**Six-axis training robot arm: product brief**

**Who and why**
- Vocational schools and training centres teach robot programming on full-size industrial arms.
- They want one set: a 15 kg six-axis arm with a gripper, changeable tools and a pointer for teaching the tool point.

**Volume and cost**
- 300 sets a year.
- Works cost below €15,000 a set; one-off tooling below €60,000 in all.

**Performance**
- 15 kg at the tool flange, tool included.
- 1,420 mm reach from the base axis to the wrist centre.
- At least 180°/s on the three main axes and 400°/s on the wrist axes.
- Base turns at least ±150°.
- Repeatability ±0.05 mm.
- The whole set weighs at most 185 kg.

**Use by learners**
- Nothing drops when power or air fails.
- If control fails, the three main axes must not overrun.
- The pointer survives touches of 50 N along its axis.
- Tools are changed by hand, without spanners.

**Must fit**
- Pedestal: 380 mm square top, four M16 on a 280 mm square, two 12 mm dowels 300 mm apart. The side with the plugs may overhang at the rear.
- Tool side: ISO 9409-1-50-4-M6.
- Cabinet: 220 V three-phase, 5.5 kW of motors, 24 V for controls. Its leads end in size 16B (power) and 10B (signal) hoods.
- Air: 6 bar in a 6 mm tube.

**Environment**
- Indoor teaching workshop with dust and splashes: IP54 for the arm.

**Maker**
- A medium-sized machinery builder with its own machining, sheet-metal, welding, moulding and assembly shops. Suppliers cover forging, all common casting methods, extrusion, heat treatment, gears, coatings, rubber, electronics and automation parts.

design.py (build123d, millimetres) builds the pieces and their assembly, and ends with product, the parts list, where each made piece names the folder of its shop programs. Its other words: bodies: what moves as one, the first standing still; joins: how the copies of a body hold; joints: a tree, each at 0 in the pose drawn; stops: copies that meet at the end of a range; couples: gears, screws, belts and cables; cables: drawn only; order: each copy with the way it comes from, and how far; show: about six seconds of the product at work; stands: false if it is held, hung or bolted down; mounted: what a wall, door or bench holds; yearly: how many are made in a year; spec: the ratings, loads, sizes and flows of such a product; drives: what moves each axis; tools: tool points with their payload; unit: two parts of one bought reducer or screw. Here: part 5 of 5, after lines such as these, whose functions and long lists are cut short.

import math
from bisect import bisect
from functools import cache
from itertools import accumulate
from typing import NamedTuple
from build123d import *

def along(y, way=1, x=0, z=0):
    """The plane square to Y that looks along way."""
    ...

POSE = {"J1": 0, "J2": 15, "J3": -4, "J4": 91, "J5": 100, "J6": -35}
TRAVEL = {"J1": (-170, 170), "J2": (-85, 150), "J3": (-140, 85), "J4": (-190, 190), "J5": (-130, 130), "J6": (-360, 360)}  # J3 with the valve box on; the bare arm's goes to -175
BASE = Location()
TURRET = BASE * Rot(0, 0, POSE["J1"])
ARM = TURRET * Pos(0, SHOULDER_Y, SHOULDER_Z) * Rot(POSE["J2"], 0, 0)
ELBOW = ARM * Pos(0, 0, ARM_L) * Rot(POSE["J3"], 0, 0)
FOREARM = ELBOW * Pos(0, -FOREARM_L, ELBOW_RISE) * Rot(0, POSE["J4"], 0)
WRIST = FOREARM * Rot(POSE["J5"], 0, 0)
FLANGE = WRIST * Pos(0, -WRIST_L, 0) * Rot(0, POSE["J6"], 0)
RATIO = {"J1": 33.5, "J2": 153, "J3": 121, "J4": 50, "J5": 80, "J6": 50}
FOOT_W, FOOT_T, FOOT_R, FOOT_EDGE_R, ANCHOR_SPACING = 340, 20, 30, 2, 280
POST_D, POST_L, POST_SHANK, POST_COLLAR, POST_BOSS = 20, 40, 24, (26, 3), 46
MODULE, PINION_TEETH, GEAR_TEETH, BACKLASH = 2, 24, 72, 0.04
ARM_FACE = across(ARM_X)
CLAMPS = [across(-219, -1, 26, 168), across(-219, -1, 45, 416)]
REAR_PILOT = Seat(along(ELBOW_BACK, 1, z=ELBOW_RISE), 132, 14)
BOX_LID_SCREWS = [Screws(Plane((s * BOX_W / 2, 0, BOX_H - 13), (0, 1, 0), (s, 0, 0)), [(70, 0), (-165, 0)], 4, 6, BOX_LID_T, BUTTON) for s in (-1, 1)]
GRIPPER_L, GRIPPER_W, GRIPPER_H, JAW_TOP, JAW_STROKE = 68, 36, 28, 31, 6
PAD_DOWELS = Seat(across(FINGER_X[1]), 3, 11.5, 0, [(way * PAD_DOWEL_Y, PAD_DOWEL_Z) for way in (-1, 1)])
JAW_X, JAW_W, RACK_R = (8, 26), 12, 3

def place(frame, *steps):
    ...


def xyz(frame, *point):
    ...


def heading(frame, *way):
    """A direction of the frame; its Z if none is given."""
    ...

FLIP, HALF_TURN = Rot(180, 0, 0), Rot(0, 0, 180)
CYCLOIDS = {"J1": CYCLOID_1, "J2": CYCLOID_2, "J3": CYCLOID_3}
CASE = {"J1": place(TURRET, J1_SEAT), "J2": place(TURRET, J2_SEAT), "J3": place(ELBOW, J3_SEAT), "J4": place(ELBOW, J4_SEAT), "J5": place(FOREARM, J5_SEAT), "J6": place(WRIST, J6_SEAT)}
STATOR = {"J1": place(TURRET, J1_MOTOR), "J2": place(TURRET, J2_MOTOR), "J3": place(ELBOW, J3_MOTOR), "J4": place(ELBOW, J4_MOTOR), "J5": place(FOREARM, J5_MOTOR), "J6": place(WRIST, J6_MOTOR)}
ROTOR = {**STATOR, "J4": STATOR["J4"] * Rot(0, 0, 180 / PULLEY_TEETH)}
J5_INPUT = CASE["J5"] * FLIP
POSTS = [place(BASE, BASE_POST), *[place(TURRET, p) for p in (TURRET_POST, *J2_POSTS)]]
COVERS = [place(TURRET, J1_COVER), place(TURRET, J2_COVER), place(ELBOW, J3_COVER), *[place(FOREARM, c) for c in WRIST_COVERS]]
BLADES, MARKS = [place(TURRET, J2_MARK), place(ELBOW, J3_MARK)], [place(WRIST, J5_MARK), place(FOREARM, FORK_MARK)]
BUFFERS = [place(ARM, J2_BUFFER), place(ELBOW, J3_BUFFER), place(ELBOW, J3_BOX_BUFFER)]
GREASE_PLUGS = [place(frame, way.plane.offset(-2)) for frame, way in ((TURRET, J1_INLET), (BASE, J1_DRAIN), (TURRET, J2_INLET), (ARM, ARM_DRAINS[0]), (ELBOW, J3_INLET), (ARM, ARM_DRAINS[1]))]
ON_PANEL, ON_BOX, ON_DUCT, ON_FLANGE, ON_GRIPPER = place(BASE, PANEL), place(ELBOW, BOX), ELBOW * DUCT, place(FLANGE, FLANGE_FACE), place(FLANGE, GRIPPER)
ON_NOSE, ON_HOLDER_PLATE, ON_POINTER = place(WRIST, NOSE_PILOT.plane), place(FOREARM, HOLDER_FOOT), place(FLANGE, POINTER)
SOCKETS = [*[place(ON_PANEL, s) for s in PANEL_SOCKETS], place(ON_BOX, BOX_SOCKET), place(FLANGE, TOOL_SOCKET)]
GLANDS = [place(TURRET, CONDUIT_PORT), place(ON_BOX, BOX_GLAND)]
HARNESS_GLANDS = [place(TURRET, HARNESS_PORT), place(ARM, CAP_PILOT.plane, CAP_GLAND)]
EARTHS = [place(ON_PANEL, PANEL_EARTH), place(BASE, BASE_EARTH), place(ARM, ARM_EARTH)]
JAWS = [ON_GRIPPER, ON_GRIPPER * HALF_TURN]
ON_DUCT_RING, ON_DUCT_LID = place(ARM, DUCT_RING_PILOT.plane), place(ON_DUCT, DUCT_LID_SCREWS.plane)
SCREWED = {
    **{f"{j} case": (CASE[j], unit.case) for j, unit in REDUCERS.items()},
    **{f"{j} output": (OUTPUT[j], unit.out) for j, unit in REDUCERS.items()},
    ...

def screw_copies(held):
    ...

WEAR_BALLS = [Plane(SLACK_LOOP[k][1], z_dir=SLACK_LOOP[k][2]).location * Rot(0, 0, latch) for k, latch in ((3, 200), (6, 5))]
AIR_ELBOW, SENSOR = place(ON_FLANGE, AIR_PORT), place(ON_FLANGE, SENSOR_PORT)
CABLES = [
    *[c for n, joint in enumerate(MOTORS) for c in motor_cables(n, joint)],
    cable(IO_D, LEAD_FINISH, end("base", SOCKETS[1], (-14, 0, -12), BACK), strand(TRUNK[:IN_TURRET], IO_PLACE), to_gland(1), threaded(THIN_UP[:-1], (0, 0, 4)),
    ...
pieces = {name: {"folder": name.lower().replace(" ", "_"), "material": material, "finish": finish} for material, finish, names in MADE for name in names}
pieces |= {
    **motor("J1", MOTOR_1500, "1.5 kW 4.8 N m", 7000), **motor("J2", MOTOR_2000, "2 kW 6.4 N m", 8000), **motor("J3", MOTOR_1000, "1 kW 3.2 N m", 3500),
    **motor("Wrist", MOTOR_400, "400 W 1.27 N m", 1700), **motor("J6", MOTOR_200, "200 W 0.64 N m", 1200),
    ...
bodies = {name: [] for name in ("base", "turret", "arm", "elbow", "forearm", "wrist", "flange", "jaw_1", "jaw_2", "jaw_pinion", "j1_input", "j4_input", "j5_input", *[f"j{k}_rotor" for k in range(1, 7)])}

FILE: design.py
def put(frame=None, travel=0, **copies):
    """A step of the order: the copies come in along the frame's Z and move with the bodies named."""
    for body, names in copies.items():
        bodies[body] += names
    return {"put": [name for names in copies.values() for name in names], **({"from": heading(frame), "travel": travel} if frame else {})}


def screw(body, held, travel=0):
    frame, s = SCREWED[held]
    return put(place(frame, s.plane), s.length + 5 + travel, **{body: screw_copies(held)})


def screw_in_pocket(body, held):
    """Steps for screws that are laid into an open pocket; the driver comes straight along the link's flank."""
    frame, s = SCREWED[held]
    at = place(frame, s.plane)
    return [{**put(**{body: [name]}), "path": [[(s.length + 1) * v for v in heading(at)], [50 * v for v in heading(at, *p, 0)]]} for name, p in zip(screw_copies(held), s.points)]


def module(name, frame, travel, *steps, **how):
    """Built aside, then brought in along the frame's Z."""
    return [{"group": name, "steps": list(steps)}, {"put": [f"@{name}"], **({"from": heading(frame), "travel": travel} if frame else {}), **how}]


def copies(name, count):
    return [f"{name}-{k + 1}" for k in range(count)]


def motor_step(name, body, rotor, copy=1):
    return put(**{body: [f"{name} motor {part}-{copy}" for part in ("stator", "brake", "encoder")], rotor: [f"{name} motor rotor-{copy}"]})


def sealed_ring(joint, body, output, dowel):
    at = CASE[joint]
    return [put(at, 40, **{body: [f"{joint} O-ring-2"]}), put(at, 40, **{body: [f"{joint} seal ring-1"]}), screw(body, f"{joint} case", 15), put(at, 25, **{body: [f"{joint} lip seal-1"]}),
            put(at, 20, **{output: [dowel, f"Output O-ring-{joint[1]}"]})]


def covered(body, k, gasket, cover, travel):
    return [put(COVERS[k - 1], travel, **{body: [gasket]}), put(COVERS[k - 1], travel, **{body: [cover]}), screw(body, f"cover {k}", travel)]


def on_post(body, k):
    return put(POSTS[k - 1], POST_SHANK + 5, **{body: [f"Stop post-{k}"]})


def plugged(body, *plugs):
    return [put(GREASE_PLUGS[k - 1], 15, **{body: [f"Grease plug-{k}"]}) for k in plugs]


def earthed(body, k, travel=10):
    return [*[put(EARTHS[k - 1], travel, **{body: [name]}) for name in (f"Lock washer-{2 * k - 1}", f"Earth lug-{k}", f"Lock washer-{2 * k}")], screw(body, f"earth {k}", travel)]


def pinned(body, k, frame):
    return put(frame, 10, **{body: [f"Locating dowel-{k}", f"Diamond pin-{k}"]})


def buffered(body, k):
    at, name, copy = BUFFERS[k - 1], "J2 buffer" if k == 1 else "J3 buffer", max(k - 1, 1)
    return [*module(f"{name} {copy}", at, 35, put(**{body: [f"{name} sleeve-{copy}"]}), put(at * FLIP, 55, **{body: [f"{name}-{copy}"]})), screw(body, f"buffer {k}")]


def coaxial_drive(joint, body, o_ring, travel):
    at, rotor = STATOR[joint], f"{joint.lower()}_rotor"
    return [put(at * FLIP, travel, **{body: [o_ring]}),
            *module(f"{joint} drive", at * FLIP, travel + 80, motor_step(joint, body, rotor), put(at, 50, **{rotor: [f"{joint} reducer input-1"]}), screw(rotor, f"{joint} input")),
            screw(body, f"{joint} motor", 200)]


FLOOR_NUTS, LID_NUTS, SOCKET_NUTS = copies("Clinch nut M3", 6), copies("Clinch nut M4", 4), copies("Clinch nut M4", 8)[4:]
J4_WAY_IN = [[way * v for v in heading(frame)] for frame, way in ((CASE["J4"], 12), (ELBOW, 9), (CASE["J4"], 8), (ELBOW, 15), (CASE["J4"], 180))]
# J1 to J3 each have two grease plugs: fresh grease is pumped in at the housing until it shows at the base or the arm's hub, and the second plug stays out until the axis has run warm.
# The wrist cap, the J6 ring, the J4 carrier and hub, the duct's ring and flange and the bearing stub are bedded in flange sealant.
# Each axis has two ticks, or a tick and a pointer, that meet at its zero. They find the motor's turn; the angle within that turn is stored when the arm is calibrated.
# Each diamond pin is pressed in by a ram that holds its flanks, so that its lands stand square to the line to the pilot or the round dowel.
order = [
    *module("stand", None, 0,
            put(turret=["Turret-1"]),
            put(CASE["J1"], 70, turret=["Tube lip seal-1", "J1 O-ring-1"]),
            *module("J1 reducer", CASE["J1"], 70, put(turret=["J1 reducer case-1"], base=["J1 reducer carrier-1"], j1_input=["J1 reducer input-1"]), put(BASE, 20, j1_input=["J1 centre gear-1"]), screw("j1_input", "centre gear", 12),
                    put(BASE, 15, j1_input=["J1 bearing outer ring-1"], base=["J1 bearing inner ring-1"])),
            *sealed_ring("J1", "turret", "base", "Output dowel-1"), on_post("turret", 2),
            *module("base", CASE["J1"], 80, put(base=["Base-1"]), on_post("base", 1), put(POSTS[0], 45, base=["J1 buffer-1"])),
            screw("base", "J1 output", 140), put(CASE["J1"], 150, base=["Tube O-ring-1"]), put(CASE["J1"], 290, base=["J1 cable tube-1"]), screw("base", "J1 tube", 140),
            put(CASE["J1"], 160, base=["J1 harness clamp-1"]), *earthed("base", 2, 145), *plugged("turret", 1), *plugged("base", 2)),
    put(ON_PANEL, 20, base=["Panel gasket-1"]),
    *module("panel", ON_PANEL, 50,
            put(base=["Connector panel-1"]), put(ON_PANEL, 20, base=[*copies("Board standoff", 4), "Power socket-1", "Signal socket-1", "Air union-1"]),
            screw("base", "socket 1", 40), screw("base", "socket 2", 40), *earthed("base", 1),
            put(ON_PANEL * FLIP, 20, base=["Battery board-1"]), screw("base", "board")),
    screw("base", "panel"),
    put(BASE, 80, turret=["Large motor O-ring-1"]),
    *module("J1 drive", BASE, 140, motor_step("J1", "turret", "j1_rotor"), put(STATOR["J1"], 60, j1_rotor=["J1 pinion-1"]), screw("j1_rotor", "pinion")),
    screw("turret", "J1 motor", 180), *covered("turret", 1, "Large cover gasket-1", "Large motor cover-1", 150),

    put(CASE["J2"], 20, turret=["J2 O-ring-1"]), put(CASE["J2"], 40, turret=["J2 reducer case-1"], arm=["J2 reducer carrier-1"]),
    *sealed_ring("J2", "turret", "arm", "Output dowel-2"), on_post("turret", 3), on_post("turret", 4), *plugged("turret", 3),
    *coaxial_drive("J2", "turret", "Large motor O-ring-2", 100), *covered("turret", 2, "Large cover gasket-2", "Large motor cover-2", 150),
    put(BLADES[0], 20, turret=["Zero pointer-1"]), screw("turret", "blade 1"),
    *module("harness gland", HARNESS_GLANDS[0], 20, put(turret=["Harness gland-1"]), put(HARNESS_GLANDS[0] * FLIP, 15, turret=["Harness grommet-1"])), put(GLANDS[0], 20, turret=["Conduit gland-1"]),
    *module("lower arm", CASE["J2"], 80, put(arm=["Lower arm-1"]), *buffered("arm", 1), *plugged("arm", 4, 6),
            put(place(ARM, ARM_FACE), 10, arm=["Arm gasket-1"]), put(place(ARM, ARM_FACE), 10, arm=["Arm lid-1"]), screw("arm", "arm lid")),
    put(CASE["J2"], 70, arm=["J2 load ring-1"]), screw("arm", "J2 output", 70), *earthed("arm", 3, 70), put(CASE["J2"], 15, arm=["Cap O-ring-1"]),
    *module("shoulder cap", CASE["J2"], 25, put(arm=["Shoulder cap-1"]), put(CASE["J2"], 20, arm=["Harness gland-2"]), put(CASE["J2"] * FLIP, 15, arm=["Harness gland nut-1"]), put(CASE["J2"], 40, arm=["Harness grommet-2"])),
    screw("arm", "shoulder cap"),

    *module("elbow", CASE["J3"] * FLIP, 80,
            put(elbow=["Elbow housing-1"]), put(CASE["J3"], 20, elbow=["J3 O-ring-1"]), put(CASE["J3"], 40, elbow=["J3 reducer case-1"], arm=["J3 reducer carrier-1"]),
            *sealed_ring("J3", "elbow", "arm", "Output dowel-3"), *buffered("elbow", 2), *buffered("elbow", 3), *plugged("elbow", 5),
            put(BLADES[1], 20, elbow=["Zero pointer-2"]), screw("elbow", "blade 2")),
    put(ON_DUCT_RING, 70, arm=["J3 load ring-1"]), screw("arm", "J3 output", 70), put(ON_DUCT_RING, 25, arm=["Duct ring-1"]), screw("arm", "duct ring"), put(ON_DUCT_RING, 25, arm=["Duct lip seal-1"]),
    *coaxial_drive("J3", "elbow", "Small motor O-ring-1", 120), *covered("elbow", 3, "Small cover gasket-1", "Small motor cover-1", 100),

    *module("J4 drive", None, 0,
            put(elbow=["J4 carrier-1"]), put(CASE["J4"], 50, elbow=["J4 reducer case-1"], forearm=["J4 flexspline-1"], j4_input=["J4 wave generator-1"]), screw("elbow", "J4 case"),
            put(CASE["J4"] * FLIP, 20, j4_input=["J4 pulley-1"], elbow=copies("Motor standoff", 4)), screw("j4_input", "J4 pulley"),
            *module("J4 motor", CASE["J4"] * FLIP, 50, motor_step("Wrist", "elbow", "j4_rotor"), put(STATOR["J4"], 40, elbow=["J4 motor plate-1"]), screw("elbow", "J4 motor", 110), put(STATOR["J4"], 20, j4_rotor=["Small pulley-1"]), screw("j4_rotor", "pulley 1")),
            {**put(elbow=["J4 belt-1"]), "in_place": "wound"}, screw("elbow", "J4 plate"),
            path=J4_WAY_IN),
    screw("elbow", "J4 carrier", 10),
    *module("J4 hub", CASE["J4"], 110, put(forearm=["J4 hub-1"]), put(CASE["J4"], 115, forearm=["J4 cable tube-1"]), put(CASE["J4"], 15, forearm=["Forearm dowel-1", "J4 harness clamp-1"])),
    screw("forearm", "J4 output", 10),
    *[put(place(ELBOW, REAR_PILOT.plane), 20, elbow=[name]) for name in ("Rear O-ring-1", "Elbow rear cover-1")], screw("elbow", "rear cover", 10),
    pinned("elbow", 1, ON_DUCT_LID), *module("duct", ON_DUCT_LID, 40, put(elbow=["Cable duct-1"]), put(ON_DUCT_LID * FLIP, 25, elbow=["Wear sleeve-1"])),
    screw("elbow", "duct", 180), put(ON_DUCT_LID, 95, elbow=["Access plug-1"]),
    put(ON_DUCT_LID, 10, elbow=["Duct gasket-1"]), put(ON_DUCT_LID, 10, elbow=["Duct lid-1"]), screw("elbow", "duct lid"),

    put(CASE["J4"], 30, forearm=["Forearm-1"]), *screw_in_pocket("forearm", "forearm"),
    put(place(FOREARM, along(0, -1)), 130, wrist=["Wrist body-1"]),
    put(J5_INPUT, 50, forearm=["J5 reducer case-1"], wrist=["J5 flexspline-1"], j5_input=["J5 wave generator-1"]), screw("forearm", "J5 case"), screw("wrist", "J5 output", 110),
    put(CASE["J5"], 45, wrist=["J5 harness clamp-1"]),
    *module("J5 bearing", CASE["J5"], 40, put(forearm=["J5 bearing stub-1"]), put(J5_INPUT, 15, wrist=["J5 bearing outer ring-1"], forearm=["J5 bearing inner ring-1"])), screw("forearm", "stub"),
    put(J5_INPUT, 20, j5_input=["Small pulley-3"]), screw("j5_input", "pulley 3"),
    *module("J5 motor", J5_INPUT, 150, motor_step("Wrist", "forearm", "j5_rotor", 2), put(J5_INPUT, 40, forearm=["J5 motor plate-1"]), screw("forearm", "J5 motor", 110), put(J5_INPUT, 20, j5_rotor=["Small pulley-2"]), screw("j5_rotor", "pulley 2")),
    {**put(forearm=["J5 belt-1"]), "in_place": "wound"}, screw("forearm", "J5 plate", 15),
    *module("J6 drive", ON_NOSE, 130,
            motor_step("J6", "wrist", "j6_rotor"), put(ON_NOSE, 50, wrist=["J6 ring-1"]), screw("wrist", "J6 motor", 100),
            put(ON_NOSE, 50, wrist=["J6 reducer case-1"], flange=["J6 flexspline-1"], j6_rotor=["J6 wave generator-1"]), screw("wrist", "J6 case", 10), screw("j6_rotor", "J6 input", 10)),
    screw("wrist", "J6 ring"), *module("tool flange", ON_NOSE, 20, put(flange=["Tool flange-1"]), put(ON_NOSE * FLIP, 15, flange=["Flange dowel-1"])), screw("flange", "J6 output"),
    put(ON_NOSE * FLIP, 40, wrist=["Wrist cap-1"]), screw("wrist", "wrist cap", 20),
    put(MARKS[0], 20, wrist=["Zero mark-1"]), screw("wrist", "mark 1"), put(MARKS[1], 20, forearm=["Zero mark-2"]), screw("forearm", "mark 2"),
    *covered("forearm", 4, "Wrist gasket-1", "Belt cover-1", 20), screw("forearm", "vent 1"), *covered("forearm", 5, "Wrist gasket-2", "Cable cover-1", 20), screw("forearm", "vent 2"),

    put(ON_BOX, 40, elbow=["Box foot-1"]),
    *module("valve box", ON_BOX, 20, put(elbow=["Valve box-1"]), put(ON_BOX * FLIP, 10, elbow=FLOOR_NUTS), *[put(place(ON_BOX, s.plane, FLIP), 10, elbow=LID_NUTS[2 * k:2 * k + 2]) for k, s in enumerate(BOX_LID_SCREWS)],
            *module("socket plate", SOCKETS[2], 20, put(elbow=["Socket plate-1"]), put(SOCKETS[2] * FLIP, 10, elbow=SOCKET_NUTS))),
    screw("elbow", "box", 70),
    put(GLANDS[1], 20, elbow=["Conduit gland-2", *copies("Blanking plug", 2)]), {**put(elbow=["Gland nut-1"]), "path": [[-14 * v for v in heading(GLANDS[1])], [80 * v for v in heading(ON_BOX)]]},
    put(ON_BOX, 80, elbow=[*copies("Solenoid valve", 2), "Terminal strip-1"]), screw("elbow", "valve 1", 60), screw("elbow", "valve 2", 60), screw("elbow", "terminals", 70),
    put(SOCKETS[2], 30, elbow=["Box socket-1"]), screw("elbow", "socket 3", 30), put(SOCKETS[2], 30, elbow=["Box hood-1"]),
    put(ON_BOX, 40, elbow=["Box lid-1"]), screw("elbow", "box lid 1"), screw("elbow", "box lid 2"),
    put(place(ARM, CLAMPS[0]), 20, arm=copies("Conduit clamp", 2)), screw("arm", "clamp 1"), screw("arm", "clamp 2"),
    *module("holder", ON_HOLDER_PLATE, 20, put(forearm=["Holder plate-1"]), put(ON_HOLDER_PLATE, 20, forearm=["Conduit holder-1"]), screw("forearm", "holder")), screw("forearm", "holder plate"),
    put(WEAR_BALLS[0] * FLIP, 30, forearm=["Wear ball-1"]), put(WEAR_BALLS[1] * FLIP, 30, forearm=["Wear ball-2"]),

    put(ON_FLANGE, 20, flange=["Changer master-1", "Changer tool plate-1"]), screw("flange", "changer", 30),
    put(AIR_ELBOW, 20, flange=["Air elbow-1"]), put(SENSOR, 20, flange=["Lock sensor-1", "Sensor plug-1"]),
    pinned("flange", 2, ON_FLANGE), put(ON_FLANGE, 20, flange=["Tool bracket-1"]), screw("flange", "bracket", 10), pinned("flange", 3, ON_GRIPPER),
    *module("tool housing", ON_GRIPPER, 20, put(flange=["Tool housing-1"]), put(ON_FLANGE * FLIP, 15, flange=["Tool grommet-1"]), put(ON_FLANGE, 70, flange=["Junction block-1"]), screw("flange", "junction"), put(ON_GRIPPER, 20, flange=["Housing front-1"]), screw("flange", "front")),
    screw("flange", "housing", 10), put(SOCKETS[3], 30, flange=["Tool socket-1"]), screw("flange", "socket 4", 30), put(SOCKETS[3], 30, flange=["Tool hood-1"]),
    pinned("flange", 4, ON_GRIPPER), put(ON_GRIPPER, 20, flange=["Gripper body-1"], jaw_1=["Gripper jaw-1"], jaw_2=["Gripper jaw-2"], jaw_pinion=["Gripper pinion-1"]), screw("flange", "gripper"),
    *[step for k in (1, 2) for step in (
        put(ON_GRIPPER, 10, **{f"jaw_{k}": copies("Centring sleeve", 2 * k)[-2:]}), put(ON_GRIPPER, 20, **{f"jaw_{k}": [f"Finger-{k}"]}), screw(f"jaw_{k}", f"finger {k}", 40), put(ON_GRIPPER, 40, **{f"jaw_{k}": [f"Finger pad-{k}"]}),
        put(place(JAWS[k - 1], PAD_DOWELS.plane), 15, **{f"jaw_{k}": [f"Pad dowel-{k}", f"Pad diamond pin-{k}"]}), screw(f"jaw_{k}", f"pad {k}"))],
]
order += module("pointer", ON_GRIPPER, 50, put(flange=["Pointer block-1"]), put(ON_GRIPPER, 20, flange=["Pointer barrel-1"]), screw("flange", "pointer", 25), put(ON_GRIPPER, 20, flange=["Pointer tip-1"]),
                aside={name: [JAW_STROKE * v for v in heading(at, 1, 0, 0)] for at, jaw in zip(JAWS, ("jaw_1", "jaw_2")) for name in bodies[jaw]})

LINKS = {"J1": ("base", "turret", TURRET, (0, 0, 1)), "J2": ("turret", "arm", ARM, (1, 0, 0)), "J3": ("arm", "elbow", ELBOW, (1, 0, 0)),
         "J4": ("elbow", "forearm", FOREARM, (0, 1, 0)), "J5": ("forearm", "wrist", WRIST, (1, 0, 0)), "J6": ("wrist", "flange", FLANGE, (0, 1, 0))}
# Rated and peak N m at the joint, the lesser of the reducer's own and of motor times gearing times efficiency (0.8 cycloidal, 0.7 strain wave); degrees a second.
# With full payload at the flange J2 holds 613 N m at most, of the 783 that 6.4 x 153 x 0.8 give, and its peak brings it to full speed within 0.4 s.
# At these speeds the motors turn at 4360, 5150, 4240, 5630, 6000 and 5000 rpm. Posts and buffers stop J1 to J3 just past their ranges; J4 to J6 have the controller's limits only.
RATING = {"J1": (380, 1140, 260), "J2": (780, 1500, 202), "J3": (305, 900, 210), "J4": (66, 200, 450), "J5": (44, 96, 450), "J6": (21, 44, 600)}
MOTOR_COPY = {"J1": "J1 motor {}-1", "J2": "J2 motor {}-1", "J3": "J3 motor {}-1", "J4": "Wrist motor {}-1", "J5": "Wrist motor {}-2", "J6": "J6 motor {}-1"}


def shaft(name, on, frame, way):
    return {"name": name.replace("_", " ").replace("j", "J"), "type": "hinge", "on": on, "moves": name, "at": xyz(frame), "axis": heading(*way)}


def geared(follows, joint, part, output):
    return {"follows": f"{joint} {follows}", "drive": joint, "ratio": -RATIO[joint], "between": [f"{joint} {part}-1", f"{joint} {output}-1"], "unit": True}


HOUSED = {j: link[1] if j in ("J1", "J3") else link[0] for j, link in LINKS.items()}  # the body that carries each motor
WAY = {j: (frame, *axis) for j, (_, _, frame, axis) in LINKS.items()}
LESSON = [
    (0.7, -3.3, -9.1, 11, 12, -31.5, 0.2), (0.8, -5.6, 9.2, -18.5, -20, -58.5, 62.1),
    (0.6, -12, 17.1, -13.7, 0, -13.9, 20.6), (0.4, -23.3, 15.9, -12.1, 0, -13.8, 20.1), (0.4, -19.9, 37, -45.4, 0, -31, 32.2), (0.4, -12, 17.1, -13.7, 0, -13.9, 20.6),
    (1, -105, -25, -10, -45, -70, 90), (1.4, 70, 20, -25, 0, -20, 20), (0.9, 0, 0, 0, 0, 0, 0),
]
product = {
    "name": "Six-axis industrial training robot arm",
    "yearly": 300,
    "pieces": pieces,
    "bodies": bodies,
    "joins": [
        *[[f"{j} lip seal-1", f"{j} seal ring-1", "press"] for j in CYCLOIDS],
        *[[f"Output dowel-{k}", f"J{k} reducer carrier-1", "press"] for k in (1, 2, 3)],
        *[[name, "Connector panel-1", "press"] for name in copies("Board standoff", 4)],
        *[[f"{pin}-{k}", f"Finger-{k}", "press"] for pin in ("Pad dowel", "Pad diamond pin") for k in (1, 2)],
        ["Tube lip seal-1", "Turret-1", "press"], ["Duct lip seal-1", "Duct ring-1", "press"], ["Harness grommet-1", "Harness gland-1", "press"], ["Harness grommet-2", "Harness gland-2", "press"],
        *[[name, link, "press"] for name, link in zip(copies("Stop post", 4), ("Base-1", *["Turret-1"] * 3))], ["J1 buffer-1", "Stop post-1", "press"],
        *[[f"{j} buffer-1", f"{j} buffer sleeve-1", "press"] for j in ("J2", "J3")], ["J3 buffer-2", "J3 buffer sleeve-2", "press"],
        *[[name, host, "press"] for pin in ("Locating dowel", "Diamond pin") for name, host in zip(copies(pin, 4), ("Elbow housing-1", "Changer tool plate-1", "Tool bracket-1", "Tool housing-1"))],
        *[[name, "Valve box-1", "press"] for name in copies("Blanking plug", 2)], ["Flange dowel-1", "Tool flange-1", "press"], ["J1 bearing outer ring-1", "J1 centre gear-1", "press"],
        ["Wear sleeve-1", "Cable duct-1", "press"], ["Access plug-1", "Cable duct-1", "press"], ["J5 harness clamp-1", "Wrist body-1", "press"],
        ["J4 cable tube-1", "J4 hub-1", "press"], ["Forearm dowel-1", "J4 hub-1", "press"], ["Pointer tip-1", "Pointer barrel-1", "press"],
        ["Socket plate-1", "Valve box-1", "weld"], ["J5 bearing inner ring-1", "J5 bearing stub-1", "press"],
        ["J1 harness clamp-1", "J1 cable tube-1", "press"], ["J4 harness clamp-1", "J4 cable tube-1", "press"], ["Tool grommet-1", "Tool housing-1", "press"],
        *[[name, "Valve box-1", "press"] for name in FLOOR_NUTS + LID_NUTS], *[[name, "Socket plate-1", "press"] for name in SOCKET_NUTS],
    ],
    "joints": [
        *[{"name": j, "type": "hinge", "on": on, "moves": moves, "at": xyz(frame), "axis": heading(frame, *axis), "range": [v - POSE[j] for v in TRAVEL[j]]} for j, (on, moves, frame, axis) in LINKS.items()],
        *[shaft(f"{j.lower()}_rotor", HOUSED[j], ROTOR[j], WAY[j]) for j in LINKS],
        *[shaft(f"{j.lower()}_input", HOUSED[j], CASE[j], WAY[j]) for j in ("J1", "J4", "J5")],
        *[{"name": f"jaw {k}", "type": "slide", "on": "flange", "moves": f"jaw_{k}", "at": xyz(at), "axis": heading(at, 1, 0, 0), "range": [0, JAW_STROKE]} for k, at in enumerate(JAWS, 1)],
        {"name": "jaw pinion", "type": "hinge", "on": "flange", "moves": "jaw_pinion", "at": xyz(ON_GRIPPER), "axis": heading(ON_GRIPPER)},
    ],
    "stops": [stop for k in (1, 2) for stop in ({"joint": f"jaw {k}", "at": 0, "between": [f"Finger pad-{k}", "Pointer block-1"]}, {"joint": f"jaw {k}", "at": JAW_STROKE, "between": [f"Gripper jaw-{k}", "Gripper body-1"]})],
    "couples": [
        geared("input", "J1", "reducer input", "reducer carrier"),
        {"follows": "J1 rotor", "drive": "J1 input", "ratio": -GEAR_TEETH / PINION_TEETH, "between": ["J1 pinion-1", "J1 centre gear-1"]},
        geared("rotor", "J2", "reducer input", "reducer carrier"), geared("rotor", "J3", "reducer input", "reducer carrier"),
        geared("input", "J4", "wave generator", "flexspline"),
        {"follows": "J4 rotor", "drive": "J4 input", "between": ["Small pulley-1", "J4 pulley-1"], "belt": "J4 belt-1"},
        geared("input", "J5", "wave generator", "flexspline"),
        {"follows": "J5 rotor", "drive": "J5 input", "between": ["Small pulley-2", "Small pulley-3"], "belt": "J5 belt-1"},
        geared("rotor", "J6", "wave generator", "flexspline"),
        {"follows": "jaw pinion", "drive": "jaw 1", "ratio": -math.degrees(1 / RACK_R), "between": ["Gripper pinion-1", "Gripper jaw-1"], "unit": True},
        {"follows": "jaw 2", "drive": "jaw pinion", "ratio": -math.radians(RACK_R), "between": ["Gripper jaw-2", "Gripper pinion-1"], "unit": True},
    ],
    "drives": [
        *[{"joint": j, "by": [MOTOR_COPY[j].format(part) for part in ("stator", "rotor")], "rated": rated, "peak": peak, "speed": speed, "brake": True} for j, (rated, peak, speed) in RATING.items()],
        {"joint": "jaw 1", "by": ["Gripper body-1", "Gripper jaw-1"], "rated": 140, "peak": 140, "speed": 120},
    ],
    "tools": [{"on": "Tool flange-1", "at": xyz(FLANGE), "payload_kg": 15}],
    # Supply, from the cabinet through the two base sockets. The stop circuit there cuts all six drives and drops the brakes.
    #   Motor rails, 220 V three-phase, one fused drive each, on the power socket; rated / peak: J1 9 / 27 A and J2 12 / 36 A on 2.5 mm2 and J3 6 / 18 A on 1.5 mm2, all on 40 A contacts;
    #   J4 and J5 2.8 / 8.4 A and J6 1.6 / 4.8 A on 0.5 mm2 and 10 A contacts.
    #   Earth, from the power socket's frame: a core in each motor's cable, which bonds the link that the motor is screwed to, and a 2.5 mm2 wire each to the panel, the base and the lower arm.
    #   Brake rail, 24 V 4 A, one output each, on the signal socket; behind it a pair joins each motor's power cable, 0.9 A at J1 and J2, 0.5 A at J3, 0.3 A in the wrist.
    #   Encoder rail, 5 V 0.9 A, and each drive's serial input: signal socket, battery board, one encoder cable a motor. The board's cell keeps the turn counts.
    #   Tool rail, 24 V 2 A: the I/O cable and the thin conduit to the terminal strip; two outputs for the valve coils, 0.1 A each; inputs for the lock and jaw sensors through the thick conduit.
    #   Air, 6 bar: union, thin conduit, and through one valve to the other. From each a hose runs in the thick conduit: one opens the gripper, the other, through the
    #   junction block, frees the changer. Tools are changed by hand: hood, changer hose and sensor plug go over to the next tool's block before the changer is freed.
    "cables": CABLES,
    "order": order,
    "show": [{"move": dict(zip(LINKS, angles)), "seconds": seconds} for seconds, *angles in LESSON],
    "stands": False,
    "mounted": ["Base-1"],
    # 160 kg for the arm; 8 kg for the dress pack and the tool is an estimate.
    # The watts are the six motors' sum. IP54 is the arm's, bolted to its floor; valve box and tool are open to the room's air
    "spec": {"grams": 168000, "volts": 220, "watts": 5500, "ip": 54, "mates": [["Tool flange-1", "PCD 50"], ["Base-1", f"holes {ANCHOR_SPACING}"]]},
}
